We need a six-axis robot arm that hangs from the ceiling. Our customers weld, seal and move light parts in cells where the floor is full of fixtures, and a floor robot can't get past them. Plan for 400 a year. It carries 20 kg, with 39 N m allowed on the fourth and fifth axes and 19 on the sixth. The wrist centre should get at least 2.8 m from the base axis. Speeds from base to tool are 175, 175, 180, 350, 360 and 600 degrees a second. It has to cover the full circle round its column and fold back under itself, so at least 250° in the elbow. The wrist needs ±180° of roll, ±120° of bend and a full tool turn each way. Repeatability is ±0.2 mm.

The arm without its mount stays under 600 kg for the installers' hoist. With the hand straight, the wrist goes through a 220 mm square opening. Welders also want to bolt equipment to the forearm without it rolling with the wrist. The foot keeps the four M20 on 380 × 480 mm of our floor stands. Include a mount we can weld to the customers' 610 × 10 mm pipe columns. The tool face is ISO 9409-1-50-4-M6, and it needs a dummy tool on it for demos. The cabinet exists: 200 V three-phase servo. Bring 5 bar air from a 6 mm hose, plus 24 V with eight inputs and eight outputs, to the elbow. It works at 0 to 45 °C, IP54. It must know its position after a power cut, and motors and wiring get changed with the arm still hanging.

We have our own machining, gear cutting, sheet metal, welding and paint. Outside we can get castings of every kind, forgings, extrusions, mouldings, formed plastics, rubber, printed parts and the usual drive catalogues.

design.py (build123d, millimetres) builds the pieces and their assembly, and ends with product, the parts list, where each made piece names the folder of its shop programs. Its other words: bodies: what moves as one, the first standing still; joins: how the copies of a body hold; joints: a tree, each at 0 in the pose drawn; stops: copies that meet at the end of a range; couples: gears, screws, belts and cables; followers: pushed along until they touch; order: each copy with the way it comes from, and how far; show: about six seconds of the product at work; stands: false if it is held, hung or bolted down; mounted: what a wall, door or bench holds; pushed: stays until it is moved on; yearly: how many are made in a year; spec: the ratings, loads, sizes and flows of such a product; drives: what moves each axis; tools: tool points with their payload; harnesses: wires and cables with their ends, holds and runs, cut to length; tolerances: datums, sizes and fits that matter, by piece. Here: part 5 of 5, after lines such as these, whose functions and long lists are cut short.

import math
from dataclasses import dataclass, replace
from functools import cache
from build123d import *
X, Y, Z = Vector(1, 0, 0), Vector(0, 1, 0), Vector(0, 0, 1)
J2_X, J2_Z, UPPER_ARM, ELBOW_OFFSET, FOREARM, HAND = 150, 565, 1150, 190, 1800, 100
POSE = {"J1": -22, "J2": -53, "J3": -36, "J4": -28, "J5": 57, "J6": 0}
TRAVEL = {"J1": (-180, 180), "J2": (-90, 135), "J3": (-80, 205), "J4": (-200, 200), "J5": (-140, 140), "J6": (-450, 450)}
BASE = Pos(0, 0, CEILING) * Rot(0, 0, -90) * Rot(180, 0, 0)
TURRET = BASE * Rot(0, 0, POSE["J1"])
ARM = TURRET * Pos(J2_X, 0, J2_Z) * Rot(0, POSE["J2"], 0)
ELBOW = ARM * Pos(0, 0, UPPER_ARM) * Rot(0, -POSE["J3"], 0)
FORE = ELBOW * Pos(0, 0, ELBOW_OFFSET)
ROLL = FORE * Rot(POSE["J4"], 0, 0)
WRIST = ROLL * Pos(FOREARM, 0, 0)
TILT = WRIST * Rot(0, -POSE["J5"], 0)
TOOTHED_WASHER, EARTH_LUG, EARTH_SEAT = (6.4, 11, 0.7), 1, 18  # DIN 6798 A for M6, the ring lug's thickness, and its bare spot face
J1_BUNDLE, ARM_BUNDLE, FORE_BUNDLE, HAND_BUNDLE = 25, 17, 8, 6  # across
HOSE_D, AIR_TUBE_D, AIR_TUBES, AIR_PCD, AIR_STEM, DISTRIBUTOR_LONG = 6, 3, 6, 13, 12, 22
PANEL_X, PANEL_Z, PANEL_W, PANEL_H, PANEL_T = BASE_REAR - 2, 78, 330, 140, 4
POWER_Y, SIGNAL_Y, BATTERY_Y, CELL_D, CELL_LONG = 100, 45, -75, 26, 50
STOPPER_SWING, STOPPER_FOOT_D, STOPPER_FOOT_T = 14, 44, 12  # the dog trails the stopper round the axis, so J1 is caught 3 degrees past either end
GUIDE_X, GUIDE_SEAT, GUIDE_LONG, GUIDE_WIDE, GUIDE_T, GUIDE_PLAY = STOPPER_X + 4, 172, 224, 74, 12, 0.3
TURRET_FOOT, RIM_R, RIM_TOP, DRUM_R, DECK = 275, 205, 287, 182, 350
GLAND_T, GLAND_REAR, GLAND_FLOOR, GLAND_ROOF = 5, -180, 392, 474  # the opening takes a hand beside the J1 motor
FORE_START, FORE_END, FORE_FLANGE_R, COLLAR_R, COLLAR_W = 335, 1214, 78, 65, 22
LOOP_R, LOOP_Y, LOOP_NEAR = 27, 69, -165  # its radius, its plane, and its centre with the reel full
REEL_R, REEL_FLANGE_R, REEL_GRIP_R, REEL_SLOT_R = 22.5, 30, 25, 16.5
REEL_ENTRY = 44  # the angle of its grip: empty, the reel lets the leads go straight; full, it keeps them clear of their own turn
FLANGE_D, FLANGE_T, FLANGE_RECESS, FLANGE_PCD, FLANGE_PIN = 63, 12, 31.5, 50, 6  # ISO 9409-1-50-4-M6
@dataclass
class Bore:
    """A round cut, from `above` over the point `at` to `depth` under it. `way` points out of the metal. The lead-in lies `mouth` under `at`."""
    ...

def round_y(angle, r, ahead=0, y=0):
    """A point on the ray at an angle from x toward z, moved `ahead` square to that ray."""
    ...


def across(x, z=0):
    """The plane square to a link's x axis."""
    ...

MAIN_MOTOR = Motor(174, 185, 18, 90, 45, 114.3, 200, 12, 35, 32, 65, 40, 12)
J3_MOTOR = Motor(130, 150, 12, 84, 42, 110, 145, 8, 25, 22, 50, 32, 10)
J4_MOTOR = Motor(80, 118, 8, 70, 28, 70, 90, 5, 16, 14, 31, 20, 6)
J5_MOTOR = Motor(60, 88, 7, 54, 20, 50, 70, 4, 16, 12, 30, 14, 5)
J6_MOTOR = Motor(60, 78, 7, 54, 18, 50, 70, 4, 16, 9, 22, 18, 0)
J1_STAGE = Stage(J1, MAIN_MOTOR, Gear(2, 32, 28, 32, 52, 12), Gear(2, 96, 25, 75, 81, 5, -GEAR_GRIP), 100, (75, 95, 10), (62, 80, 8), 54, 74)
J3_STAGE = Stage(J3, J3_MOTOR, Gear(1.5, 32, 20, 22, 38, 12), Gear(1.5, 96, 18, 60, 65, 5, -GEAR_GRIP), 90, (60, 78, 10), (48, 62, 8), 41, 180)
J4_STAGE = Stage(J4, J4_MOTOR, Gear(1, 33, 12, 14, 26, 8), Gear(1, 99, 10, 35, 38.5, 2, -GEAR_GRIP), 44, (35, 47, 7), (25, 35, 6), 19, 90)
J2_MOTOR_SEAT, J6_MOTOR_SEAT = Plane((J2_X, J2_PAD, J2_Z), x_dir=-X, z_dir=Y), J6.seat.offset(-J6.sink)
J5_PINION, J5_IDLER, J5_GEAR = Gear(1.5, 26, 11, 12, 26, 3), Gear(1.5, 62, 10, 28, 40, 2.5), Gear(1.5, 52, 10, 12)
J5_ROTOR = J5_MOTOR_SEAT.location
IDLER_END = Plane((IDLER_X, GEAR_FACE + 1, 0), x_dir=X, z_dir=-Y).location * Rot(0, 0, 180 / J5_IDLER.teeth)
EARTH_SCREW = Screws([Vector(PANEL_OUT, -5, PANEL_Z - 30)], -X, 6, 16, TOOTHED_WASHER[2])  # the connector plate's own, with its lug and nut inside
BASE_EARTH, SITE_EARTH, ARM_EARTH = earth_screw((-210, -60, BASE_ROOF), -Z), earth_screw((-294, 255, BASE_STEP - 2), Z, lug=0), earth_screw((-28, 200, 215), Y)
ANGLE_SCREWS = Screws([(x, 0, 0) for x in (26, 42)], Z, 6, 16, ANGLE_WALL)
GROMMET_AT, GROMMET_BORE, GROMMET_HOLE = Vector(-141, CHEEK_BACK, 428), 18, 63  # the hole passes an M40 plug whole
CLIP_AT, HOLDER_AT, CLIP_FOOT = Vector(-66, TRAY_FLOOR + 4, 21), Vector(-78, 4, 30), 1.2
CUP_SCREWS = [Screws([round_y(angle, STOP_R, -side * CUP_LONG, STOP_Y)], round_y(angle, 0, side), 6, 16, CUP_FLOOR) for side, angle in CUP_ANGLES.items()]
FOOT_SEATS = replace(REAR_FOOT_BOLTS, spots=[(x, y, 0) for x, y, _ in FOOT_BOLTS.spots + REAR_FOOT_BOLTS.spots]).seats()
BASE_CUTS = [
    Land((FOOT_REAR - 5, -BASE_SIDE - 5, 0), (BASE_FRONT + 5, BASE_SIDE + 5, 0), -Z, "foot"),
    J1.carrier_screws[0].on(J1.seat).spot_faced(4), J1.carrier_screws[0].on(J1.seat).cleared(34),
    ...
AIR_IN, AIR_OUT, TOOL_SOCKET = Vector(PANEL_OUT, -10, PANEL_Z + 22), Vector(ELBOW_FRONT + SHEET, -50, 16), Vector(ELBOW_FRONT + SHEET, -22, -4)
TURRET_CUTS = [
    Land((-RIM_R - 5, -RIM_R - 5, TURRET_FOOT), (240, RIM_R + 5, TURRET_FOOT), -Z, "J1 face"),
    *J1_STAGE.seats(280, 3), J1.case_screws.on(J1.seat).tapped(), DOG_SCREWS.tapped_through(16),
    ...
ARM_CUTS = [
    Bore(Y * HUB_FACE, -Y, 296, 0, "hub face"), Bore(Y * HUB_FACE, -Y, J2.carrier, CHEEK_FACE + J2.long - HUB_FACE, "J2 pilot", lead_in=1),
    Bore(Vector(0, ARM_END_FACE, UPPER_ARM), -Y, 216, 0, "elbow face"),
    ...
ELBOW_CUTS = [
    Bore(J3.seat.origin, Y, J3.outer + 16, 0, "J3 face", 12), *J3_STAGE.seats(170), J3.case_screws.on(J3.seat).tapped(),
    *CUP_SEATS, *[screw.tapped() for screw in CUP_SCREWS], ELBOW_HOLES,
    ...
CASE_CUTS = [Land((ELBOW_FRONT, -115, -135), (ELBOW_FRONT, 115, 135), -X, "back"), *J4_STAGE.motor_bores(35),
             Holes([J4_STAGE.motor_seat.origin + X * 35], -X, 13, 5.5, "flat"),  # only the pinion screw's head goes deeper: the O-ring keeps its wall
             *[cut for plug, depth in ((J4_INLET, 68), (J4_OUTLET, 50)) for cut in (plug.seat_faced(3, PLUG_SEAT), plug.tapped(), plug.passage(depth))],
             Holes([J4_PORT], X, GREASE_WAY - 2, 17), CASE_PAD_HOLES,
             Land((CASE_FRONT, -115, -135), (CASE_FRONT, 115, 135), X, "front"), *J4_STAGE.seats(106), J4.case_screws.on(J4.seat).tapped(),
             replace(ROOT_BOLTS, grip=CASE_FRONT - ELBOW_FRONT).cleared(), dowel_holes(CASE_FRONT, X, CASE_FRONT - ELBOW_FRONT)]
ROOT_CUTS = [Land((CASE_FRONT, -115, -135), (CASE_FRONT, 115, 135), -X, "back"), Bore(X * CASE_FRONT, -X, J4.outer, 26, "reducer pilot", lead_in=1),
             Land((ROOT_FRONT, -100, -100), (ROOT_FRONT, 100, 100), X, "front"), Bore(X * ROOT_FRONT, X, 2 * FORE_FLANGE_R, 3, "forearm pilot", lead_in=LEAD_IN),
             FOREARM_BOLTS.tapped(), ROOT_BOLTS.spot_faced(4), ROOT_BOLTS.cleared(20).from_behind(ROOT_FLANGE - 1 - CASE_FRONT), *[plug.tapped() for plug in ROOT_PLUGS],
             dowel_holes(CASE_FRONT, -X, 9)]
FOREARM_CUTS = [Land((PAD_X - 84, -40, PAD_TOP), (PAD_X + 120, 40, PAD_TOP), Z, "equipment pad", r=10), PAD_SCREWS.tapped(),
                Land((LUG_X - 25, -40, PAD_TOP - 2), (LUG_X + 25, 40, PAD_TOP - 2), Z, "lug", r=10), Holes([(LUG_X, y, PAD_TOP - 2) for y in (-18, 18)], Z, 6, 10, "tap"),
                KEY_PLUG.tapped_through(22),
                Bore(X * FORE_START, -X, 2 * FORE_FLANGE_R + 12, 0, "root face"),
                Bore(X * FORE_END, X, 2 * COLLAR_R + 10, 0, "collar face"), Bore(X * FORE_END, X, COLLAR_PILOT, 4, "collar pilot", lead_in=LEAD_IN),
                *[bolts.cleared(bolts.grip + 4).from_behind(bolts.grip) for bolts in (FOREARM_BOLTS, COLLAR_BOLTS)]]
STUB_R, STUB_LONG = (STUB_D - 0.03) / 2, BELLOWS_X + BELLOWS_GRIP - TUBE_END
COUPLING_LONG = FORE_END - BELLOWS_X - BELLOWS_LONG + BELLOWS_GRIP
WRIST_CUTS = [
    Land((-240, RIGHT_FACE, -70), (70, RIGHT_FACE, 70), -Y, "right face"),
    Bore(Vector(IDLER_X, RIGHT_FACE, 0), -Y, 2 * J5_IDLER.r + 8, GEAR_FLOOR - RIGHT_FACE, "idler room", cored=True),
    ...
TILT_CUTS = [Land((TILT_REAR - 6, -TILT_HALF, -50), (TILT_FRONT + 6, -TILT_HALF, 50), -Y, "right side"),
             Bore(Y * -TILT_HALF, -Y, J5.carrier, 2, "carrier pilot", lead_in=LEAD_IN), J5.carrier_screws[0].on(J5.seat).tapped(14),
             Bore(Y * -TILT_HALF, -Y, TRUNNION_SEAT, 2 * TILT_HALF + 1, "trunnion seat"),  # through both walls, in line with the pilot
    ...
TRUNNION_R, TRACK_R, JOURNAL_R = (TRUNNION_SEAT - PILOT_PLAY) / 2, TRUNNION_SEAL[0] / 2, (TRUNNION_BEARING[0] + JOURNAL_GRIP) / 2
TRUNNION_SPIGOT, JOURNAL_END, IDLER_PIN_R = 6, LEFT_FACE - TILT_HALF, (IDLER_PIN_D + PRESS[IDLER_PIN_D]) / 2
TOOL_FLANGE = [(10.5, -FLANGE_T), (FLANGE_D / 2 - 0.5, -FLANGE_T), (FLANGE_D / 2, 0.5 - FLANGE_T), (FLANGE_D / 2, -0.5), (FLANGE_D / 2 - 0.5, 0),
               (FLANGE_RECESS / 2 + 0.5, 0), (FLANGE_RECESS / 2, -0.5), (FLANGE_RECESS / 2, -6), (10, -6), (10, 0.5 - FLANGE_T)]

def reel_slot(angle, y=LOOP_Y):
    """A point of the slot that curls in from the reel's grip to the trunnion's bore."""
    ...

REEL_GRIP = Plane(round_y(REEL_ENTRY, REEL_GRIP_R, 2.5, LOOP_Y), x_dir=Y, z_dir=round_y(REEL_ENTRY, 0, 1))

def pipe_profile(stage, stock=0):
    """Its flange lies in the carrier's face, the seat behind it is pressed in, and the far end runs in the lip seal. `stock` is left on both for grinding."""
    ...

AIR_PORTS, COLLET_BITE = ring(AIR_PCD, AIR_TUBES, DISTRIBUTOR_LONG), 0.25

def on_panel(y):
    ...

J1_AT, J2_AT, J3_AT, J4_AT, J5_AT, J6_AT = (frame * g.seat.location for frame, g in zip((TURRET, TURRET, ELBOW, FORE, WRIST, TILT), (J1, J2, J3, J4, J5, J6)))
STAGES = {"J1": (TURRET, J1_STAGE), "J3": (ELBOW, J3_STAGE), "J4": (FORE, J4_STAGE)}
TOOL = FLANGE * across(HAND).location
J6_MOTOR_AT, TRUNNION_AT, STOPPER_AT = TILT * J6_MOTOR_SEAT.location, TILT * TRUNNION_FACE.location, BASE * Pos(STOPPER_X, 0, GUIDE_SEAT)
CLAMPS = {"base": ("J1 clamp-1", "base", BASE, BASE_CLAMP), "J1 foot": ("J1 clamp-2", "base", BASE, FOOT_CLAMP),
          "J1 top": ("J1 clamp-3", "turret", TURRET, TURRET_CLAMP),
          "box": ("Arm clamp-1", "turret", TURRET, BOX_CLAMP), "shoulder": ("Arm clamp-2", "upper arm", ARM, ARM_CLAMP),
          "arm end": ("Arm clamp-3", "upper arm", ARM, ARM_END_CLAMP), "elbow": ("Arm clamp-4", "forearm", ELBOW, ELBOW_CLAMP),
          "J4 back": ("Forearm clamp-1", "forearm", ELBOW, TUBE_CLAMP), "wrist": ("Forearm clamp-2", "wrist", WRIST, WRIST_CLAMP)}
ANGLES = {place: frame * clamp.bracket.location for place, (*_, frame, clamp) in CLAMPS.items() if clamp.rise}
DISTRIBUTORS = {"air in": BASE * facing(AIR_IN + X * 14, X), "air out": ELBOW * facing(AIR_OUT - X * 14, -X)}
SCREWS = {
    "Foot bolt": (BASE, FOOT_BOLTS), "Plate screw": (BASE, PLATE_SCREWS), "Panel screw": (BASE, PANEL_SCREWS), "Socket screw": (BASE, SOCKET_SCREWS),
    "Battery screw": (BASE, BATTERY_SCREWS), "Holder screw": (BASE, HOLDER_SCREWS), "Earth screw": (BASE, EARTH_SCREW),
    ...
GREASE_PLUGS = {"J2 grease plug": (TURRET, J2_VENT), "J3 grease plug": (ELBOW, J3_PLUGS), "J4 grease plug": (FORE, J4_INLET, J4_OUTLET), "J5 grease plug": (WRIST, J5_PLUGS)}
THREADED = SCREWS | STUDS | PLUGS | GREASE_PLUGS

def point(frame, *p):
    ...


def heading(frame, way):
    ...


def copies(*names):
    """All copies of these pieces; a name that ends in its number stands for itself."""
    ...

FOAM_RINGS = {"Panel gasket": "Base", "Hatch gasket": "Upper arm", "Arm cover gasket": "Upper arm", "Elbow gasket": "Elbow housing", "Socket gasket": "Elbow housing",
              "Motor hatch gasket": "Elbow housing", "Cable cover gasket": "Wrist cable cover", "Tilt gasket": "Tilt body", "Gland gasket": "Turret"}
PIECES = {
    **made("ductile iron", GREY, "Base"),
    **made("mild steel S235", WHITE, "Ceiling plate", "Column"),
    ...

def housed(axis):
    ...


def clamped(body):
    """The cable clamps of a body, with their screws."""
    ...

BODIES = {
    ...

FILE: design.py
    "upper arm": copies("Upper arm", "J2 face seal", "Hatch gasket", "Arm cover gasket", "Arm hatch", "Hatch screw", "Arm cover", "Arm cover screw", "J2 reducer carrier",
                        "Inner hub bolt", "Outer hub bolt", "J2 grease screw", "J3 reducer carrier", "J3 carrier bolt", "J3 cable pipe", "J3 outlet screw",
                        "Inner hub washer", "Outer hub washer", "J3 carrier washer", "Harness bracket", "Bracket screw", "Arm earth screw", "Arm earth washer",
                        *clamped("upper arm")),
    "forearm": copies("Elbow housing", "Elbow cover", "Elbow cover washer", "Elbow cover screw", "Dowel", "Socket plate", "Socket plate screw", "Tool socket",
                      "Socket nut", "Air union-2", "Union nut-2", "Air distributor-2", "J3 bumper", "J3 bumper screw", "Elbow tie post", "J4 gear case", "Forearm root", "Root bolt",
                      "Blanking screw", "Elbow gasket", "Socket gasket", "Motor hatch gasket", "Motor hatch", "Motor hatch screw",
                      "Root plug", "Forearm", "Forearm bolt", "Pad cover", "Pad screw", "Collar bearing outer ring", "Collar bolt", *housed("J3"), *housed("J4"),
                      "Collar lip seal", "Key plug", "Clamp bracket-2", "Angle screw-3", "Angle screw-4", *clamped("forearm")),
    "wrist": copies("Wrist housing", "Cable cover gasket", "Gear cover gasket", "Wrist cable cover", "Cable cover screw", "Wrist gear cover", "Gear cover screw",
                    "J4 reducer carrier", "J4 carrier bolt", "J4 cable pipe", "Drive hub", "Drive tube", "Drive stub", "Bellows coupling", "Bellows screw", "Coupling",
                    "Collar bearing inner ring", "Neck bolt", "Idler pin", "Idler bearing inner ring",
                    "Idler washer", "Idler screw", "Trunnion bearing outer ring", "Trunnion lip seal", "Cable clip", "Clip screw", "Cable tray", "Tray screw",
                    *housed("J5"), *clamped("wrist")),
    "hand": copies("Tilt body", "Cable holder", "Tilt gasket", "Tilt cover", "Tilt cover screw", "Trunnion", "Trunnion bearing inner ring", "J5 reducer carrier", "J5 carrier bolt",
                   "Trunnion screw", "Trunnion liner", "Cable reel", "Reel screw", "Saddle screw", "J6 dowel", *housed("J6")),
    "flange": copies("Tool flange", "Flange bolt", "Flange dowel", "J6 reducer carrier", "Display blade", "Tool screw"),
    **{f"{axis} input": copies(f"{axis} reducer input", f"{axis} centre gear", f"{axis} bearing inner ring") for axis in STAGES},
    **{f"{axis} rotor": copies(f"{axis} rotor", f"{axis} pinion", f"{axis} pinion washer", f"{axis} pinion screw") for axis in (*STAGES, "J5")},
    **{f"{axis} rotor": copies(f"{axis} rotor", f"{axis} reducer input") for axis in ("J2", "J6")},
    "J5 idler": copies("J5 idler", "Idler bearing outer ring", "Idler circlip"),
    "J5 input": copies("J5 reducer input", "J5 gear", "J5 gear washer", "J5 gear screw")}


def hinge(name, on, moves, frame, axis=Z):
    joint = {"name": name, "type": "hinge", "on": on, "moves": moves, "at": point(frame, 0, 0, 0), "axis": heading(frame, axis)}
    return joint | ({"range": [end - POSE[name] for end in TRAVEL[name]]} if name in TRAVEL else {})


def spindle(name, on, frame):
    return hinge(name, on, name, frame)


JOINTS = [
    hinge("J1", "base", "turret", TURRET * Pos(0, 0, TURRET_FOOT - 45)), hinge("J2", "turret", "upper arm", J2_AT), hinge("J3", "upper arm", "forearm", J3_AT, -Z),
    hinge("J4", "forearm", "wrist", ROLL * across(FORE_END + COLLAR_W / 2).location), hinge("J5", "wrist", "hand", TILT, -Y), hinge("J6", "hand", "flange", J6_AT * Pos(0, 0, 20)),
    spindle("J1 input", "turret", J1_AT), spindle("J1 rotor", "turret", TURRET * J1_STAGE.rotor()), spindle("J2 rotor", "turret", TURRET * J2_MOTOR_SEAT.location),
    spindle("J3 input", "forearm", J3_AT), spindle("J3 rotor", "forearm", ELBOW * J3_STAGE.rotor()),
    spindle("J4 input", "forearm", J4_AT), spindle("J4 rotor", "forearm", FORE * J4_STAGE.rotor()),
    spindle("J5 input", "wrist", J5_AT), spindle("J5 idler", "wrist", WRIST * IDLER_END), spindle("J5 rotor", "wrist", WRIST * J5_ROTOR), spindle("J6 rotor", "hand", J6_AT),
    hinge("J1 stopper", "base", "J1 stopper", BASE * Pos(0, 0, GUIDE_SEAT + GUIDE_T / 2)) | {"range": [-STOPPER_SWING, STOPPER_SWING]}]
REDUCTION = {"J1": 34.86, "J2": 118.5, "J3": 36.75, "J4": 27, "J5": -37, "J6": -41}  # the single-stage units of J5 and J6 reverse the turn


def mesh(follows, drive, follower, driver, ratio):
    return {"follows": follows, "drive": drive, "ratio": -ratio, "between": copies(follower, driver)}


COUPLES = [
    *[{"follows": f"{axis} {'rotor' if axis in ('J2', 'J6') else 'input'}", "drive": axis, "ratio": ratio,
       "between": copies(f"{axis} reducer input", f"{axis} reducer carrier"), "unit": True} for axis, ratio in REDUCTION.items()],
    *[mesh(f"{axis} rotor", f"{axis} input", f"{axis} pinion", f"{axis} centre gear", s.gear.teeth / s.pinion.teeth) for axis, (_, s) in STAGES.items()],
    mesh("J5 idler", "J5 input", "J5 idler", "J5 gear", J5_GEAR.teeth / J5_IDLER.teeth), mesh("J5 rotor", "J5 idler", "J5 pinion", "J5 idler", J5_IDLER.teeth / J5_PINION.teeth)]
HOUSINGS = {"J1": "Turret", "J3": "Elbow housing", "J4": "J4 gear case"}
# Thread lock seals the threads that run through a wall. Machined faces that close a gear room or the arm are laid in flange sealant, which isn't drawn
JOINS = [[*copies(a, b), how] for a, b, how in [
    ("Column", "Ceiling plate", "weld"), ("Drive hub", "Drive tube", "weld"), ("Drive stub", "Drive tube", "weld"),  # MAG, all round
    ("Bellows coupling", "Drive stub", "clamp"), ("Bellows coupling", "Coupling", "clamp"), ("J1 bumper", "J1 stopper", "glue"),
    *[(packing, seat, "glue") for packing, seat in FOAM_RINGS.items()],
    ("Dowel-1", "J4 gear case", "press"), ("Dowel-2", "J4 gear case", "press"), ("J6 dowel", "Tilt body", "press"), ("Flange dowel", "J6 reducer carrier", "press"),
    ("J2 face seal", "Upper arm", "glue"), ("Grommet", "Gland plate", "snap"), ("Collar lip seal", "Collar bearing outer ring", "press"),
    ("Idler pin", "Wrist housing", "press"), ("Idler bearing outer ring", "J5 idler", "press"), ("Idler circlip", "J5 idler", "snap"),
    # Each of these gears has a key and an end screw. Anaerobic retaining compound (Loctite 648, oil-proof, to 175 C) fills its play, so it doesn't rock on the key
    *[(f"{axis} pinion", f"{axis} rotor", "glue") for axis in (*STAGES, "J5")], ("J5 gear", "J5 reducer input", "glue"),
    *[(f"Air distributor-{k}", f"Air union-{k}", "snap") for k in (1, 2)],
    ("Trunnion lip seal", "Wrist housing", "press"), ("Trunnion bearing inner ring", "Trunnion", "press"), ("Trunnion liner", "Trunnion", "press"),
    *[join for axis, housing in HOUSINGS.items() for join in (
        (f"{axis} cable pipe", f"{axis} reducer carrier", "press"), (f"{axis} lip seal", housing, "press"), (f"{axis} bearing inner ring", f"{axis} reducer input", "press"),
        (f"{axis} centre gear", f"{axis} reducer input", "press"))]]]
# Lip seals, dowels and the liner are drawn at their nominal size, without the oversize that they are sold with
GEARS = {"J5 pinion": J5_PINION, "J5 idler": J5_IDLER, "J5 gear": J5_GEAR,
         **{f"{axis} {name}": gear for axis, (_, stage) in STAGES.items() for name, gear in (("pinion", stage.pinion), ("centre gear", stage.gear))}}
BORED = {"Base": BASE_CUTS, "Turret": TURRET_CUTS, "Upper arm": ARM_CUTS, "Elbow housing": ELBOW_CUTS, "J4 gear case": CASE_CUTS, "Forearm root": ROOT_CUTS,
         "Forearm": FOREARM_CUTS, "Wrist housing": WRIST_CUTS, "Tilt body": TILT_CUTS}
# Pilots, seats, gear bores and the flange's pin hole are gauged. The bought units' spigots are h7, so a pilot never jams
TOLERANCES = {
    **{name: {"features": [{"at": list(cut.at - cut.way * (cut.mouth + cut.lead_in + 1.3)), "d": cut.d, "size": cut.fit} for cut in cuts if isinstance(cut, Bore) and cut.fit]}
       for name, cuts in BORED.items()},
    **{name: {"features": [{"at": [-gear.ground_bore / 2, 0, gear.face / 2], "size": "js6"}]} for name, gear in GEARS.items()},
    **{f"{axis} cable pipe": {"features": [{"at": [pipe_profile(stage)[4][0], 0, -10], "size": "js7"}]} for axis, (_, stage) in STAGES.items()},
    "Trunnion": {"features": [{"at": [JOURNAL_R, 0, JOURNAL_END - 3], "size": "js6"}]},
    "Drive stub": {"features": [{"at": [STUB_R, 0, STUB_LONG - 15], "size": "js7"}]},
    "Coupling": {"features": [{"at": [STUB_R, 0, 15 - COUPLING_LONG], "size": "js7"}]},
    "Idler pin": {"features": [{"at": [IDLER_PIN_R, 0, -20], "size": "js7"}]},
    "Tool flange": {"datums": [[-28, 0, -FLANGE_T], [TOOL_FLANGE[-1][0], 0, 3 - FLANGE_T]],
                    "features": [{"at": [FLANGE_PCD / 2, 0, 2 - FLANGE_T], "size": "H7", "position": 0.03}]}}


# ---- Order of assembly

def first(*names):
    return {"put": copies(*names)}


def put(frame, way, travel, *names):
    return {"put": [n for name in names for n in ([name] if name[0] == "@" else copies(name))], "from": heading(frame, way), "travel": travel}


def fasten(*names, travel=0):
    """A step for each set of these screws or studs."""
    steps = []
    for name in names:
        (frame, *sets), left = THREADED[name], copies(name)
        for screws in sets:
            steps.append(put(frame, screws.way, travel or screws.length + 5, *left[:len(screws.spots)]))
            left = left[len(screws.spots):]
    return steps


def fasten_from_side(name, aside):
    """Screws that are brought over their holes from the side; `aside` gives that move for a head."""
    frame, screws = SCREWS[name]
    return [{"put": [copy], "path": [heading(frame, screws.way * (screws.length + 7)), heading(frame, aside(head))]} for copy, head in zip(copies(name), screws.heads())]


def outward(head):
    return Vector(0, head.Y, head.Z) * 4


def group(name, *steps):
    return {"group": name, "steps": list(steps)}


def reducer_parts(axis):
    return [f"{axis} reducer {part}" for part in ("case", "carrier", "input")]


def motor_parts(axis):
    return [f"{axis} {part}" for part in ("motor", "rotor", "brake", "encoder")]


def rings(name):
    return f"{name} bearing inner ring", f"{name} bearing outer ring"


def fit_motor(axis, frame):
    """O-ring and pinion go on the motor at the bench, then the motor into its pilot."""
    travel = {"J1": 420, "J2": 340, "J4": 330}.get(axis, 260)
    pinion = [] if axis == "J2" else [put(frame, Z, 50, f"{axis} pinion"), put(frame, Z, 10, f"{axis} pinion washer"), *fasten(f"{axis} pinion screw")]
    return [group(f"{axis} drive", first(*motor_parts(axis)), put(frame, Z, 70, f"{axis} motor O-ring"), *pinion),
            put(frame, -Z, travel, f"@{axis} drive"), *fasten(f"{axis} motor bolt", travel=travel)]

def fit_sleeve(axis, frame):
    """The bare sleeve stands on the anvil while centre gear and bearing are pressed on. The bearing's outer ring then slides into the housing."""
    return [put(frame, Z, 120, f"{axis} lip seal"),
            group(f"{axis} sleeve", first(f"{axis} reducer input"), put(frame, -Z, 80, f"{axis} centre gear"), put(frame, -Z, 60, *rings(axis))),
            put(frame, Z, 260, f"@{axis} sleeve")]


def fit_reducer(axis, frame):
    """A hollow reducer takes its cable pipe at the bench, and is lowered over its sleeve."""
    hollow, parts = axis in STAGES, reducer_parts(axis)
    before, unit, pipe = (fit_sleeve(axis, frame), parts[:2], [put(frame, Z, 220, f"{axis} cable pipe")]) if hollow else ([], parts, [])
    return [*before, group(f"{axis} gearing", first(*unit), put(frame, -Z, 110, f"{axis} O-ring"), *pipe),
            put(frame, Z, 260, f"@{axis} gearing"), *fasten(f"{axis} case bolt")]


def close(frame, way, cover, screws, travel=40):
    return [put(frame, way, travel, cover), *fasten(screws)]


def seal(frame, way, packing, *cover):
    return [put(frame, way, 12, packing), *close(frame, way, *cover)]


def fit_plugs(axis):
    frame, screws, *_ = GREASE_PLUGS[f"{axis} grease plug"]
    return close(frame, screws.way, f"{axis} plug washer", f"{axis} grease plug", 20)


def fit_earth(name):
    """The screw goes in with its two washers; the lug comes between them with the harness"""
    frame, screw = SCREWS[f"{name} screw"]
    return [group(name, first(f"{name} screw"), *[put(frame, -screw.way, 20, copy) for copy in copies(f"{name} washer")]), put(frame, screw.way, 25, f"@{name}")]


def fit_clamp(place, *onward):
    """A clamp stays slack until its harness lies in it"""
    (copy, _, frame, clamp), k = CLAMPS[place], list(CLAMPS).index(place) + 1
    return [{"put": [copy], "path": [heading(frame, way) for way in (clamp.way * 30, *onward)]}, put(frame, clamp.way, 200 if onward else 30, f"Clamp screw-{k}")]


def fit_angle(place):
    """The clamp goes on its bracket at the bench."""
    k, heel = list(ANGLES).index(place) + 1, ANGLES[place]
    return [group(f"{place} angle", first(f"Clamp bracket-{k}"), *fit_clamp(place)), put(heel, Z, 200, f"@{place} angle"),
            put(heel, Z, ANGLE_SCREWS.length + 5, f"Angle screw-{2 * k - 1}", f"Angle screw-{2 * k}")]


ORDER = [
    first("Base"), *fasten("Base plug", "J1 outlet plug"), *fit_clamp("base"), *fit_angle("J1 foot"), *fit_earth("Base earth"), *fit_earth("Site earth"),
    put(BASE, Z, 30, "J1 stopper"), *close(BASE, Z, "Stopper guide", "Guide screw", 100), put(BASE, Z, 90, "J1 bumper"),
    group("turret", first("Turret"), *fit_reducer("J1", J1_AT), *close(TURRET, X, "J1 dog", "Dog screw", 80), *fasten("J1 grease screw", "J2 bumper"),
          *fasten("Turret tie post", travel=80), *seal(TURRET, Z, "Duct gasket", "Duct cover", "Duct screw")),
    put(BASE, Z, 60, "@turret"), *fasten("J1 carrier bolt"),
    *fit_reducer("J2", J2_AT), *fit_motor("J2", J2_AT), *fit_plugs("J2"), *fit_motor("J1", J1_AT), *fit_clamp("J1 top", Z * 40 - X * 120, -Y * 70, -X * 200),
    put(ARM, Y, 220, "Upper arm"), put(ARM, Y, 60, "Inner hub washer", "Outer hub washer"), *fasten("Inner hub bolt", "Outer hub bolt", "J2 grease screw"),
    *fit_clamp("shoulder"), *fit_earth("Arm earth"),
    group("elbow", first("Elbow housing"), *fit_reducer("J3", J3_AT), *fasten("Elbow tie post", "Blanking screw"), *fit_plugs("J3"),
          *[put(ELBOW, screw.way, 20, copy) for screw, copy in zip(CUP_SCREWS, copies("J3 bumper"))], *fasten("J3 bumper screw", travel=55),
          *fit_angle("elbow"), *fit_clamp("J4 back"), *fit_motor("J3", J3_AT)),
    put(ARM, -Y, 100, "@elbow"), *close(ARM, Y, "J3 carrier washer", "J3 carrier bolt", 90),
    group("bracket", first("Harness bracket"), *fit_clamp("arm end")),
    {"put": ["@bracket"], "path": [heading(ARM, way) for way in (Y * 10, Z * 155, Y * 80)]}, *fasten("Bracket screw", travel=100),
    group("J4 unit", first("J4 gear case"), put(FORE, X, 70, "Dowel"), *fit_reducer("J4", J4_AT), *fit_plugs("J4"),
          group("drive tube", first("Drive tube"), put(ROLL, -X, 30, "Drive hub"), put(ROLL, X, 30, "Drive stub")),
          put(ROLL, X, 30, "@drive tube"), *fasten("J4 carrier bolt")),
    put(FORE, X, 170, "@J4 unit"), *close(FORE, X, "Forearm root", "Root bolt", 1060), *fasten("Root plug"), *fit_motor("J4", J4_AT),
    put(FORE, X, 900, "Forearm"), *fasten_from_side("Forearm bolt", outward), *close(FORE, Z, "Pad cover", "Pad screw"),
    group("wrist", first("Wrist housing"), group("collar", first(*rings("Collar")), put(WRIST, X, 20, "Collar lip seal")), put(WRIST, -X, 20, "@collar"),
          *close(WRIST, -X, "Coupling", "Neck bolt"), *close(WRIST, -X, "Bellows coupling", "Bellows screw"),
          *fit_clamp("wrist"), put(WRIST, -Y, 50, "Idler pin"), put(WRIST, Y, 20, "Trunnion lip seal"),
          group("tilt", first("Tilt body"), put(TILT, X, 15, "J6 dowel"), *close(TILT, -X, "Cable holder", "Saddle screw")), put(WRIST, X, 190, "@tilt"),
          *fit_reducer("J5", J5_AT), *fasten("J5 carrier bolt"), *fit_motor("J5", J5_AT),
          # The reducer has placed the tilt body by now, so the trunnion slides in without side load
          group("trunnion", first("Trunnion"), put(WRIST, -Y, 25, *rings("Trunnion"))), *close(WRIST, Y, "@trunnion", "Trunnion screw"), put(WRIST, Y, 30, "Trunnion liner"),
          *close(WRIST, Y, "Cable reel", "Reel screw"), *close(WRIST, Y, "Cable tray", "Tray screw"), *close(WRIST, Y, "Cable clip", "Clip screw"),
          group("idler", first("J5 idler"), put(WRIST, -Y, 20, *rings("Idler")), put(WRIST, -Y, 10, "Idler circlip")),
          put(WRIST, -Y, 30, "@idler"), *close(WRIST, -Y, "Idler washer", "Idler screw"),
          put(WRIST, -Y, 30, "J5 gear"), *close(WRIST, -Y, "J5 gear washer", "J5 gear screw"),
          group("J6 unit", first(*reducer_parts("J6")), put(TOOL, Z, 15, "Flange dowel"), put(J6_AT, -Z, 20, "J6 O-ring"),
                put(J6_AT, -Z, 30, *motor_parts("J6")), *fasten("J6 motor bolt")),
          put(J6_AT, Z, 140, "@J6 unit"), *fasten("J6 case bolt"), *close(TOOL, Z, "Tool flange", "Flange bolt")),
    put(FORE, X, 60, "@wrist"), *fasten_from_side("Collar bolt", outward), *fasten("Key plug"),  # the bellows' rear screw is tightened before the plug goes in
    put(ARM, Y, 20, "J2 face seal"), *close(TURRET, Y, "Cable box", "Cable box screw"), *fit_clamp("box"),
    group("socket plate", first("Socket plate"), put(ELBOW, X, 20, "Tool socket", "Air union-2"), put(ELBOW, -X, 20, "Socket nut", "Union nut-2"),
          put(ELBOW, -X, 20, "Air distributor-2")),
    *seal(ELBOW, X, "Socket gasket", "@socket plate", "Socket plate screw"),
    group("panel", first("Connector plate"), put(BASE, -X, 30, "Power socket", "Signal socket", "Air union-1"), put(BASE, X, 20, "Union nut-1"), put(BASE, X, 20, "Air distributor-1"),
          *fasten("Socket screw"), *close(BASE, -X, "Earth washer-1", "Earth screw"), put(BASE, X, 15, "Earth washer-2"), put(BASE, X, 15, "Earth nut"),
          *close(BASE, -X, "Battery box", "Holder screw", 60), put(BASE, -X, 60, "Cell"), *seal(BASE, -X, "Battery seal", "Battery lid", "Battery screw")),
    *seal(BASE, -X, "Panel gasket", "@panel", "Panel screw", 60),
    group("gland", first("Gland plate"), put(TURRET, -Y, 15, "Grommet")), put(TURRET, -Y, 12, "Gland gasket"),
    {"put": ["@gland"], "path": [heading(TURRET, way) for way in (-Y * 6, -X * 20, Z * 330)]}, *fasten("Gland screw", travel=250),
    *seal(TILT, -X, "Tilt gasket", "Tilt cover", "Tilt cover screw"),
    group("cable cover", first("Wrist cable cover"), put(WRIST, -Y, 12, "Cable cover gasket")), *close(WRIST, Y, "@cable cover", "Cable cover screw"),
    *seal(WRIST, -Y, "Gear cover gasket", "Wrist gear cover", "Gear cover screw"), *fit_plugs("J5"),
    *seal(ELBOW, -X, "Motor hatch gasket", "Motor hatch", "Motor hatch screw"),
    put(ELBOW, -Y, 12, "Elbow gasket"), put(ELBOW, -Y, 40, "Elbow cover"), *close(ELBOW, -Y, "Elbow cover washer", "Elbow cover screw"),
    *seal(ARM, Y, "Arm cover gasket", "Arm cover", "Arm cover screw"), *fasten("J3 outlet screw"), *seal(ARM, Y, "Hatch gasket", "Arm hatch", "Hatch screw", 12),
    *seal(TURRET, Y, "Lid gasket", "Cable box lid", "Lid screw"),
    put(TURRET, -Y, 290, "Shoulder cover"), *close(TURRET, -Y, "Shoulder cover washer", "Shoulder cover screw"),
    group("mount", first("Ceiling plate"), put(BASE, -Z, 30, "Column"), *fasten("Plate screw")),
    put(BASE, -Z, 40, "@mount"),  # on site the robot is lifted to the mount
    *[{"put": [copy], "path": [heading(BASE, Z * 10), heading(BASE, Y * y)]} for copy, (_, y, _) in zip(copies("Foot washer"), FOOT_SEATS.spots)],
    *[step for name in ("Foot bolt", "Rear foot bolt") for step in fasten_from_side(name, lambda head: Y * head.Y)],
    put(BASE, -Z, 40, "Nut washer"), put(BASE, -Z, 40, "Foot nut"),
    *close(TOOL, Z, "Display blade", "Tool screw")]


# ---- Wiring
# The controller stands in a cabinet of its own, with the fuses of its rails; its two-channel stop circuit cuts the motors and drops all brakes.
#   200 V three-phase from the six-axis amplifier, power socket 1-24: J1 and J2 35 A, J3 16 A, J4 4 A, J5 and J6 2.5 A without end, thrice that for a second.
#   Protective earth to each motor, and from power socket 37, 41 and 42 to the upper arm, the connector plate and the base. The site's lead has its own screw.
#   90 V from the brake outputs, power socket 25-36: 0.4 A a brake.
#   5 V and serial data of the six encoders, signal socket 1-24: the data on a screened pair, 0.15 A on one pair of a screened star quad.
#   The long quads of J5 and J6 have thicker cores as far as their last plug pair.
#   6 V from the four C cells, fused at 0.5 A, on that quad's other pair: keeps the encoder counting with the power off.
#   24 V 1 A on a screened pair, eight inputs and eight outputs on four screened quads, signal socket 25-42: to the tool socket at the elbow, beside the air outlet.
#   Each screen has a pin in every plug, ends on signal socket 43-59, and goes on to the cabinet's earth bar.
#   Air from the base to that outlet in six tubes of 3 x 2, which pass as much as one hose of 6 x 4 and bear twice its twist.
# Through the joints wires, thin cables and tubes lie loose in a braid, with no common jacket; the tubes, which bear least, bear 600 degrees of twist a metre.
# The harness is clamped untwisted with each axis at mid travel (J1 0, J2 22.5, J3 62.5). The stretch on the axis alone then twists 545 a metre at J1 and 560 at J3.
# Plug pairs in the elbow and the wrist part the wiring into three harnesses. J6's pair in the wrist is of another family than the J5 motor's plug beside it.

def end(on, by, frame, at, out, row=Y, **more):
    return {"on": on, "by": by, "at": point(frame, *at), "out": heading(frame, out), "row": heading(frame, row)} | more


def hold(frame, at, along, **by):
    return {"at": point(frame, *at), "along": heading(frame, Vector(along).normalized())} | by


def led(frame, *spots):
    return [point(frame, *spot) for spot in spots]


def inline(by, mate, body, frame, at, out, row):
    """One half of a plug pair between two harnesses."""
    return {"by": by, "mates": mate, "body": body, "at": point(frame, *at), "out": heading(frame, out), "row": heading(frame, row)}


def clamp_holds(*names):
    return {name: hold(frame, clamp.at, clamp.plane.y_dir, by=copy) for name, (copy, _, frame, clamp) in CLAMPS.items() if name in names}


def rolling_loop():
    """The way of J6's leads from the clip to the reel's grip, and its length."""
    wrap, wound = REEL_ENTRY + POSE["J5"] + 90, REEL_R + HAND_BUNDLE / 2
    x = LOOP_NEAR - math.radians(TRAVEL["J5"][1] - POSE["J5"]) * wound / 2
    spots = [(CLIP_AT.X - 45, LOOP_Y, LOOP_R), *[X * x + round_y(angle, LOOP_R, y=LOOP_Y) for angle in range(90, 271, 30)], (x / 2, LOOP_Y, -LOOP_R),
             *[round_y(wrap * k / 8 - 90, wound, y=LOOP_Y) for k in range(8)]]
    return [round(CLIP_AT.X - 2 * x + math.pi * LOOP_R + math.radians(wrap) * wound), *led(WRIST, *spots)]


def braided(*via):
    return {"via": list(via), "cover": "braid"}


def shrunk(*via):
    """In glue-lined shrink sleeve, which seals in a grommet or a plug's gland."""
    return {"via": list(via), "cover": "shrink"}


def pins(plug, start, count):
    return [f"{plug}.{start + k}" for k in range(count)]


# axis: the motor, its frame, its power and encoder plugs, the phases' wire and current
FEEDS = {"J1": (MAIN_MOTOR, TURRET * J1_STAGE.motor_seat.location, "M40 6", "M12 8", "10 mm2", 35),
         "J2": (MAIN_MOTOR, TURRET * J2_MOTOR_SEAT.location, "M40 6", "M12 8", "10 mm2", 35),
         "J3": (J3_MOTOR, ELBOW * J3_STAGE.motor_seat.location, "M23 6", "M12 8", "2.5 mm2", 16),
         "J4": (J4_MOTOR, FORE * J4_STAGE.motor_seat.location, "Micro-Fit 2x3", "CLIK-Mate 2x4", "AWG20", 4),
         "J5": (J5_MOTOR, WRIST * J5_ROTOR, "Micro-Fit 2x3", "CLIK-Mate 2x4", "AWG22", 2.5),
         "J6": (J6_MOTOR, J6_MOTOR_AT, "Micro-Fit 2x3", "CLIK-Mate 2x4", "AWG22", 2.5)}
# name: the housing, the harness on each side, the body, its frame, the place, the way toward the tool and the row of pins
PAIRS = {"elbow power": ("Micro-Fit 2x6", "Arm", "Forearm", "forearm", ELBOW, (-106, -22, 135), Z, Y),
         "elbow signal": ("Micro-Fit 2x8", "Arm", "Forearm", "forearm", ELBOW, (-92, -22, 135), Z, Y),
         "wrist power": ("Mini-Fit 2x3", "Forearm", "Hand", "wrist", WRIST, (-122, 68, 8), X, Z),
         "wrist signal": ("Micro-Fit 2x4", "Forearm", "Hand", "wrist", WRIST, (-122, 68, -9), X, Z)}
# At the base the wires are crimped into the modules of the sockets' inserts, which pass the J1 pipe one by one; only contacts 1-12 take 40 A
ENDS = {"Arm": {"power": end("Power socket-1", "heavy-duty 42", on_panel(POWER_Y), (0, 0, -16), -Z, X, amps=40, mm2=10, keyed="coding pins", fitted_in_place=True),
                "signal": end("Signal socket-1", "heavy-duty 72", on_panel(SIGNAL_Y), (0, 0, -16), -Z, X, amps=10, keyed="coding pins", fitted_in_place=True),
                "earth": end("Earth screw-1", "ring M6", BASE, EARTH_SCREW.spots[0] + X * (PANEL_T + TOOTHED_WASHER[2]), Z, X),
                "base earth": end("Base earth screw-1", "ring M6", BASE, BASE_EARTH.spots[0] - Z * TOOTHED_WASHER[2], X, -Z),
                "arm earth": end("Arm earth screw-1", "ring M6", ARM, ARM_EARTH.spots[0] + Y * TOOTHED_WASHER[2], Z, Y),
                "cells": end("Battery box-1", "Micro-Fit 2x6", on_panel(BATTERY_Y), (0, 0, -CELL_LONG), -Z),
                "quads": hold(BASE, (-180, 25, 80), X, by="strip"),  # the jackets of the encoders' quads end here
                "tool": end("Tool socket-1", "M17 24", ELBOW, TOOL_SOCKET - X * 14, -X),
                **{name: end(f"Air distributor-{n}", "fitting", place, Z * DISTRIBUTOR_LONG, Z, pins={str(k): spot for k, spot in enumerate(led(place, *AIR_PORTS), 1)})
                   for n, (name, place) in enumerate(DISTRIBUTORS.items(), 1)}},
        "Forearm": {}, "Hand": {}}
for name, (housing, near, far, body, frame, at, onward, row) in PAIRS.items():
    ENDS[near][name] = inline(housing, f"{far} harness.{name}", body, frame, at, -onward, row)
    ENDS[far][name] = inline(housing, f"{near} harness.{name}", body, frame, at, onward, row)
DATA_PAIR = {"kind": "2x0.14 screened twisted-pair ETFE torsion robot cable", "d": 2.5}  # two cores of 0.8, a braid of 0.25 and a jacket of 0.2
QUAD = {"kind": "4x0.14 screened twisted star-quad ETFE torsion robot cable", "d": 2.6}  # four cores of 0.7 under the same braid and jacket
FEEDER_QUAD = {"kind": "4x0.25 screened twisted star-quad ETFE torsion robot cable", "d": 3}  # four cores of 0.85 under the same braid and jacket
QUAD_COLOURS, SCREEN = ("brown", "grey", "red", "black"), ("SCREEN", "bare", 0.01)


def cable(kind, cores, start, finish):
    """Cores are net, colour and current; `start` and `finish` list their pins."""
    a, b = ([pin.split(".") for pin in station] for station in (start, finish))
    return kind | {"from": a[0][0], "to": b[0][0], "cores": [[net, p[1], q[1], colour, amps] for (net, colour, amps), p, q in zip(cores, a, b)]}


WIRES = {"Arm": [["PE", f"power.{pin}", f"{lug}.1", f"{mm2} mm2 flex PTFE green-yellow"] for pin, lug, mm2 in ((42, "base earth", 10), (41, "earth", 10), (37, "arm earth", 2.5))],
         "Forearm": [], "Hand": []}
CABLES = {"Arm": [cable(DATA_PAIR, [("+24V", "orange", 1), ("TOOL_GND", "blue", 1), SCREEN], [*pins("signal", 25, 2), "signal.55"], [*pins("tool", 1, 2), "tool.19"])],
          "Forearm": [], "Hand": []}
CABLES["Arm"] += [{"kind": "PU hose 3x2", "d": AIR_TUBE_D, "from": "air in", "to": "air out"}] * AIR_TUBES
for n, kind in enumerate(("RI", "RI", "RO", "RO")):
    cores = [(f"{kind}{4 * (n % 2) + k}", colour, 0.1) for k, colour in enumerate(QUAD_COLOURS, 1)]
    CABLES["Arm"].append(cable(QUAD, [*cores, SCREEN], [*pins("signal", 27 + 4 * n, 4), f"signal.{56 + n}"], [*pins("tool", 3 + 4 * n, 4), f"tool.{20 + n}"]))
for n, (axis, (motor, frame, power_plug, encoder_plug, size, amps)) in enumerate(FEEDS.items()):
    brake = f"AWG{20 if motor is MAIN_MOTOR else 24} flex PTFE blue"
    leads = [*[(f"{axis}_{phase}", f"{size} flex PTFE 600 V {colour}", amps) for phase, colour in (("U", "red"), ("V", "white"), ("W", "black"))],
             ("PE", f"{size} flex PTFE green-yellow"), (f"{axis}_BRAKE1", brake, 0.4), (f"{axis}_BRAKE2", brake, 0.4)]
    supply = [*zip((f"{axis}_{net}" for net in ("5V", "GND", "6V", "CELL_GND")), QUAD_COLOURS, (0.15, 0.15, 0.01, 0.01)), (f"{axis}_SCREEN", *SCREEN[1:])]
    data = [(f"{axis}_SD", "green", 0.01), (f"{axis}_SDN", "yellow", 0.01), SCREEN]
    stripped, sources = pins("quads", 5 * n + 1, 5), [*pins("signal", 4 * n + 1, 2), *pins("cells", 2 * n + 1, 2), f"signal.{49 + n}"]
    WIRES["Arm"] += [[net, a, b, f"0.14 mm2 flex PTFE {colour}", current] for (net, colour, current), a, b in zip(supply, sources, stripped)]
    # The pins that the leads, the quad and the pair take at each plug on their way
    stations = [[*pins("power", 4 * n + 1, 4), *pins("power", 25 + 2 * n, 2), *stripped, *pins("signal", 4 * n + 3, 2), f"signal.{43 + n}"]]
    if axis in ("J5", "J6"):
        stations.append(pins("elbow power", 6 * (n - 4) + 1, 6) + pins("elbow signal", 8 * (n - 4) + 1, 8))
    stations += [pins(f"{plug} power", 1, 6) + pins(f"{plug} {kind}", 1, 8) for plug, kind in [("wrist", "signal")] * (axis == "J6") + [(axis, "encoder")]]
    for part, start, finish in zip(WIRES, stations, stations[1:]):
        WIRES[part] += [[net, a, b, *wire] for (net, *wire), a, b in zip(leads, start, finish)]
        quad = QUAD if finish is stations[-1] else FEEDER_QUAD
        CABLES[part] += [cable(quad, supply, start[6:11], finish[6:11]), cable(DATA_PAIR, data, start[11:], finish[11:])]
    (power_at, encoder_at), out = motor.sockets()
    late = {"after": "Gland screw-1"} if motor is MAIN_MOTOR else {}  # these plugs pass the gland plate first
    coding = {"keyed": f"coded insert, position {n + 1}"} if motor is MAIN_MOTOR else {}
    ENDS[part][f"{axis} power"] = end(f"{axis} motor-1", power_plug, frame, power_at, out, **coding, **late)
    ENDS[part][f"{axis} encoder"] = end(f"{axis} encoder-1", encoder_plug, frame, encoder_at, out, keyed="by length", **late)

HOLDS = {
    "Arm": clamp_holds("base", "J1 foot", "J1 top", "box", "shoulder", "arm end", "elbow") | {
        "panel": hold(BASE, (-140, 45, 80), X), "gland": hold(TURRET, GROMMET_AT - Y * GLAND_T / 2, -Y, by="Grommet-1"),
        "J1 feed": hold(TURRET, (-142, -90, 410), -Y, tie="Turret tie post-1"), "J2 feed": hold(TURRET, (-144, -170, 410), (0, -1, 0.3), tie="Turret tie post-2"),
        "J4 feed": hold(ELBOW, (-102, -30, 75), Z, tie="Elbow tie post-1")},
    "Forearm": clamp_holds("J4 back", "wrist"),
    "Hand": {"cheek": hold(WRIST, CLIP_AT, X, by="Cable clip-1"), "reel": hold(TILT, REEL_GRIP.origin, REEL_GRIP.z_dir, by="Cable reel-1"),
             "J6 feed": hold(TILT, HOLDER_AT, -Y, by="Cable holder-1")}}
RUNS = {
    "Arm": [
        braided("power", 125, "panel"), ["signal", 70, "quads", 47, "panel"], braided("cells", 145, "quads"), ["air in", 165, *led(BASE, (-210, 5, 102)), "panel"],
        ["earth", 200, *led(BASE, (-290, -5, 76), (-225, 5, 72)), "panel"],
        # The service loop lets the connector plate come 300 out of the base
        braided("panel", 400, *led(BASE, (-60, 45, 72), (-15, 80, 60), (-50, 125, 60), (-120, 110, 90), (-160, 50, 120)), "base"),
        ["base", 80, "base earth"], ["shoulder", 95, *led(ARM, (-14, 190, 268)), "arm earth"],
        # Half a turn under the roof, then up the pipe
        braided("base", 345, *led(BASE, (-165, -45, 120), (-130, -90, 75), (-65, -65, 28), (-18, -18, 26)), "J1 foot", 331, "J1 top"),
        shrunk("J1 top", 243, *led(TURRET, (-40, 22, 450), (-105, 30, 428)), "gland", 74, "J1 feed", 83, "J2 feed"),
        shrunk("J1 feed", 280, *led(TURRET, (-175, -140, 470), (-185, -195, 560)), "J1 power"), shrunk("J1 feed", 215, *led(TURRET, (-155, -130, 500)), "J1 encoder"),
        shrunk("J2 feed", 260, *led(TURRET, (-90, -232, 445)), "J2 power"), shrunk("J2 feed", 285, *led(TURRET, (-90, -228, 470)), "J2 encoder"),
        braided("J1 top", 430, *led(TURRET, (-25, 20, 436), (-52, 48, 404), (-45, 100, 390), (-37, 250, 388)), "box",
                520, *led(TURRET, (120, 296, 535), (J2_X, 240, J2_Z)), *led(ARM, (0, 185, 60)), "shoulder", 710, "arm end",
                515, *led(ARM, (0, 200, UPPER_ARM - 70)), *led(ELBOW, (0, 150, 0), (0, 40, 0)), "elbow"),
        braided("elbow", 120, *led(ELBOW, (-10, -125, -35)), "J3 power"), ["elbow", 130, *led(ELBOW, (10, -125, -35)), "J3 encoder"],
        braided("elbow", 170, *led(ELBOW, (22, -118, -8), (44, -60, -8)), "tool"), ["elbow", 175, *led(ELBOW, (30, -125, 8), (62, -75, 16)), "air out"],
        braided("elbow", 240, *led(ELBOW, (-45, -130, 0), (-95, -70, 15)), "J4 feed"),
        *[braided("J4 feed", 290, *led(ELBOW, (-95, -70, 150), (-60, -70, 240)), plug) for plug in ("J4 power", "J4 encoder")],
        ["J4 feed", 56, "elbow power"], ["J4 feed", 56, "elbow signal"]],
    "Forearm": [
        ["elbow power", 82, "J4 back"], ["elbow signal", 73, "J4 back"], braided("J4 back", 1670, *led(FORE, (110, 0, 0), (700, 0, 0), (1300, 0, 0)), "wrist"),
        ["wrist", 100, "J5 power"], ["wrist", 105, "J5 encoder"],
        ["wrist", 145, *led(WRIST, (-205, 42, 8), (-168, 63, 8)), "wrist power"], ["wrist", 150, *led(WRIST, (-205, 42, -2), (-168, 63, -9)), "wrist signal"]],
    "Hand": [
        ["wrist power", 95, *led(WRIST, (-66, 70, 0), (-48, 70, 9)), "cheek"], ["wrist signal", 120, *led(WRIST, (-60, 70, -13), (-42, 70, 4)), "cheek"],
        braided("cheek", *rolling_loop(), "reel"),
        braided("reel", 182, *led(TILT, *map(reel_slot, (45, 90)), reel_slot(135, 68), (-10, 65, -2), (-4, 61, -5), (1, 54, -5), (4, 47, -3), (5, 42, 0), (5, 37, 4),
                                (2, 34, 9), (-7, 33, 18), (-25, 30, 23), (-55, 26, 26)), "J6 feed"),
        ["J6 feed", 70, *led(TILT, (-86, -14, 10)), "J6 power"], ["J6 feed", 100, *led(TILT, (-86, -22, 12)), "J6 encoder"]]}
HARNESSES = [{"name": f"{part} harness", "after": after, "ends": ENDS[part], "holds": HOLDS[part], "runs": RUNS[part], "wires": WIRES[part], "cables": CABLES[part]}
             for part, after in (("Arm", "@panel"), ("Forearm", "Key plug-1"), ("Hand", "Clip screw-1"))]

product = {
    "name": "M-710iC/20L six-axis industrial robot arm, ceiling-mounted",
    "yearly": 400,
    "pieces": PIECES, "bodies": BODIES, "joins": JOINS, "joints": JOINTS, "couples": COUPLES, "order": ORDER, "harnesses": HARNESSES, "tolerances": TOLERANCES,
    "drives": [{"joint": axis, "by": copies(f"{axis} motor", f"{axis} rotor"), "rated": rated, "peak": peak, "speed": speed, "brake": True}
               for axis, rated, peak, speed in (("J1", 1960, 4900, 175), ("J2", 3000, 7800, 175), ("J3", 980, 2450, 180),
                                                ("J4", 98, 245, 350), ("J5", 58, 156, 360), ("J6", 26, 78, 600))],
    "followers": [{"joint": "J1 stopper", "between": copies("J1 bumper", "J1 dog"), "pushed": True}],
    "stops": [{"joint": "J1 stopper", "at": side * STOPPER_SWING, "between": copies("J1 stopper", "Stopper guide")} for side in (-1, 1)],
    "tools": [{"on": "Tool flange-1", "at": point(TOOL, 0, 0, 0), "payload_kg": 20}],
    "show": [
        {"move": {"J1": -50, "J2": 45, "J3": 15, "J4": 28, "J5": 20}, "seconds": 1.5},
        {"move": {"J1": 45, "J2": 75, "J3": 50, "J4": 70, "J5": -15, "J6": 180}, "seconds": 1.5},
        {"move": {"J1": 135, "J2": 35, "J3": 35, "J4": -80, "J5": -110, "J6": -280}, "seconds": 1.5},
        {"move": dict.fromkeys(POSE, 0), "seconds": 2}],
    "stands": False, "mounted": ["Column-1"],  # the column goes on to the building's steelwork
    "spec": {"grams": 540000 + 183000,  # the robot, and the ceiling plate with its column
             "volts": 200, "watts": 2500, "celsius": [0, 45], "mates": [["Tool flange-1", "PCD 50"]],
             "loads": [{"joint": axis, "newton_metres": allowed} for axis, allowed in (("J4", 39), ("J5", 39), ("J6", 19))],
             "flows": [{"of": "air", "bar": 5, "in": point(BASE, *(AIR_IN - X * 15)), "out": point(ELBOW, *(AIR_OUT + X * 15)), "bore": 2}],
             "ip": 54}}  # the body's; lip seals close the wrist's joints against wash water
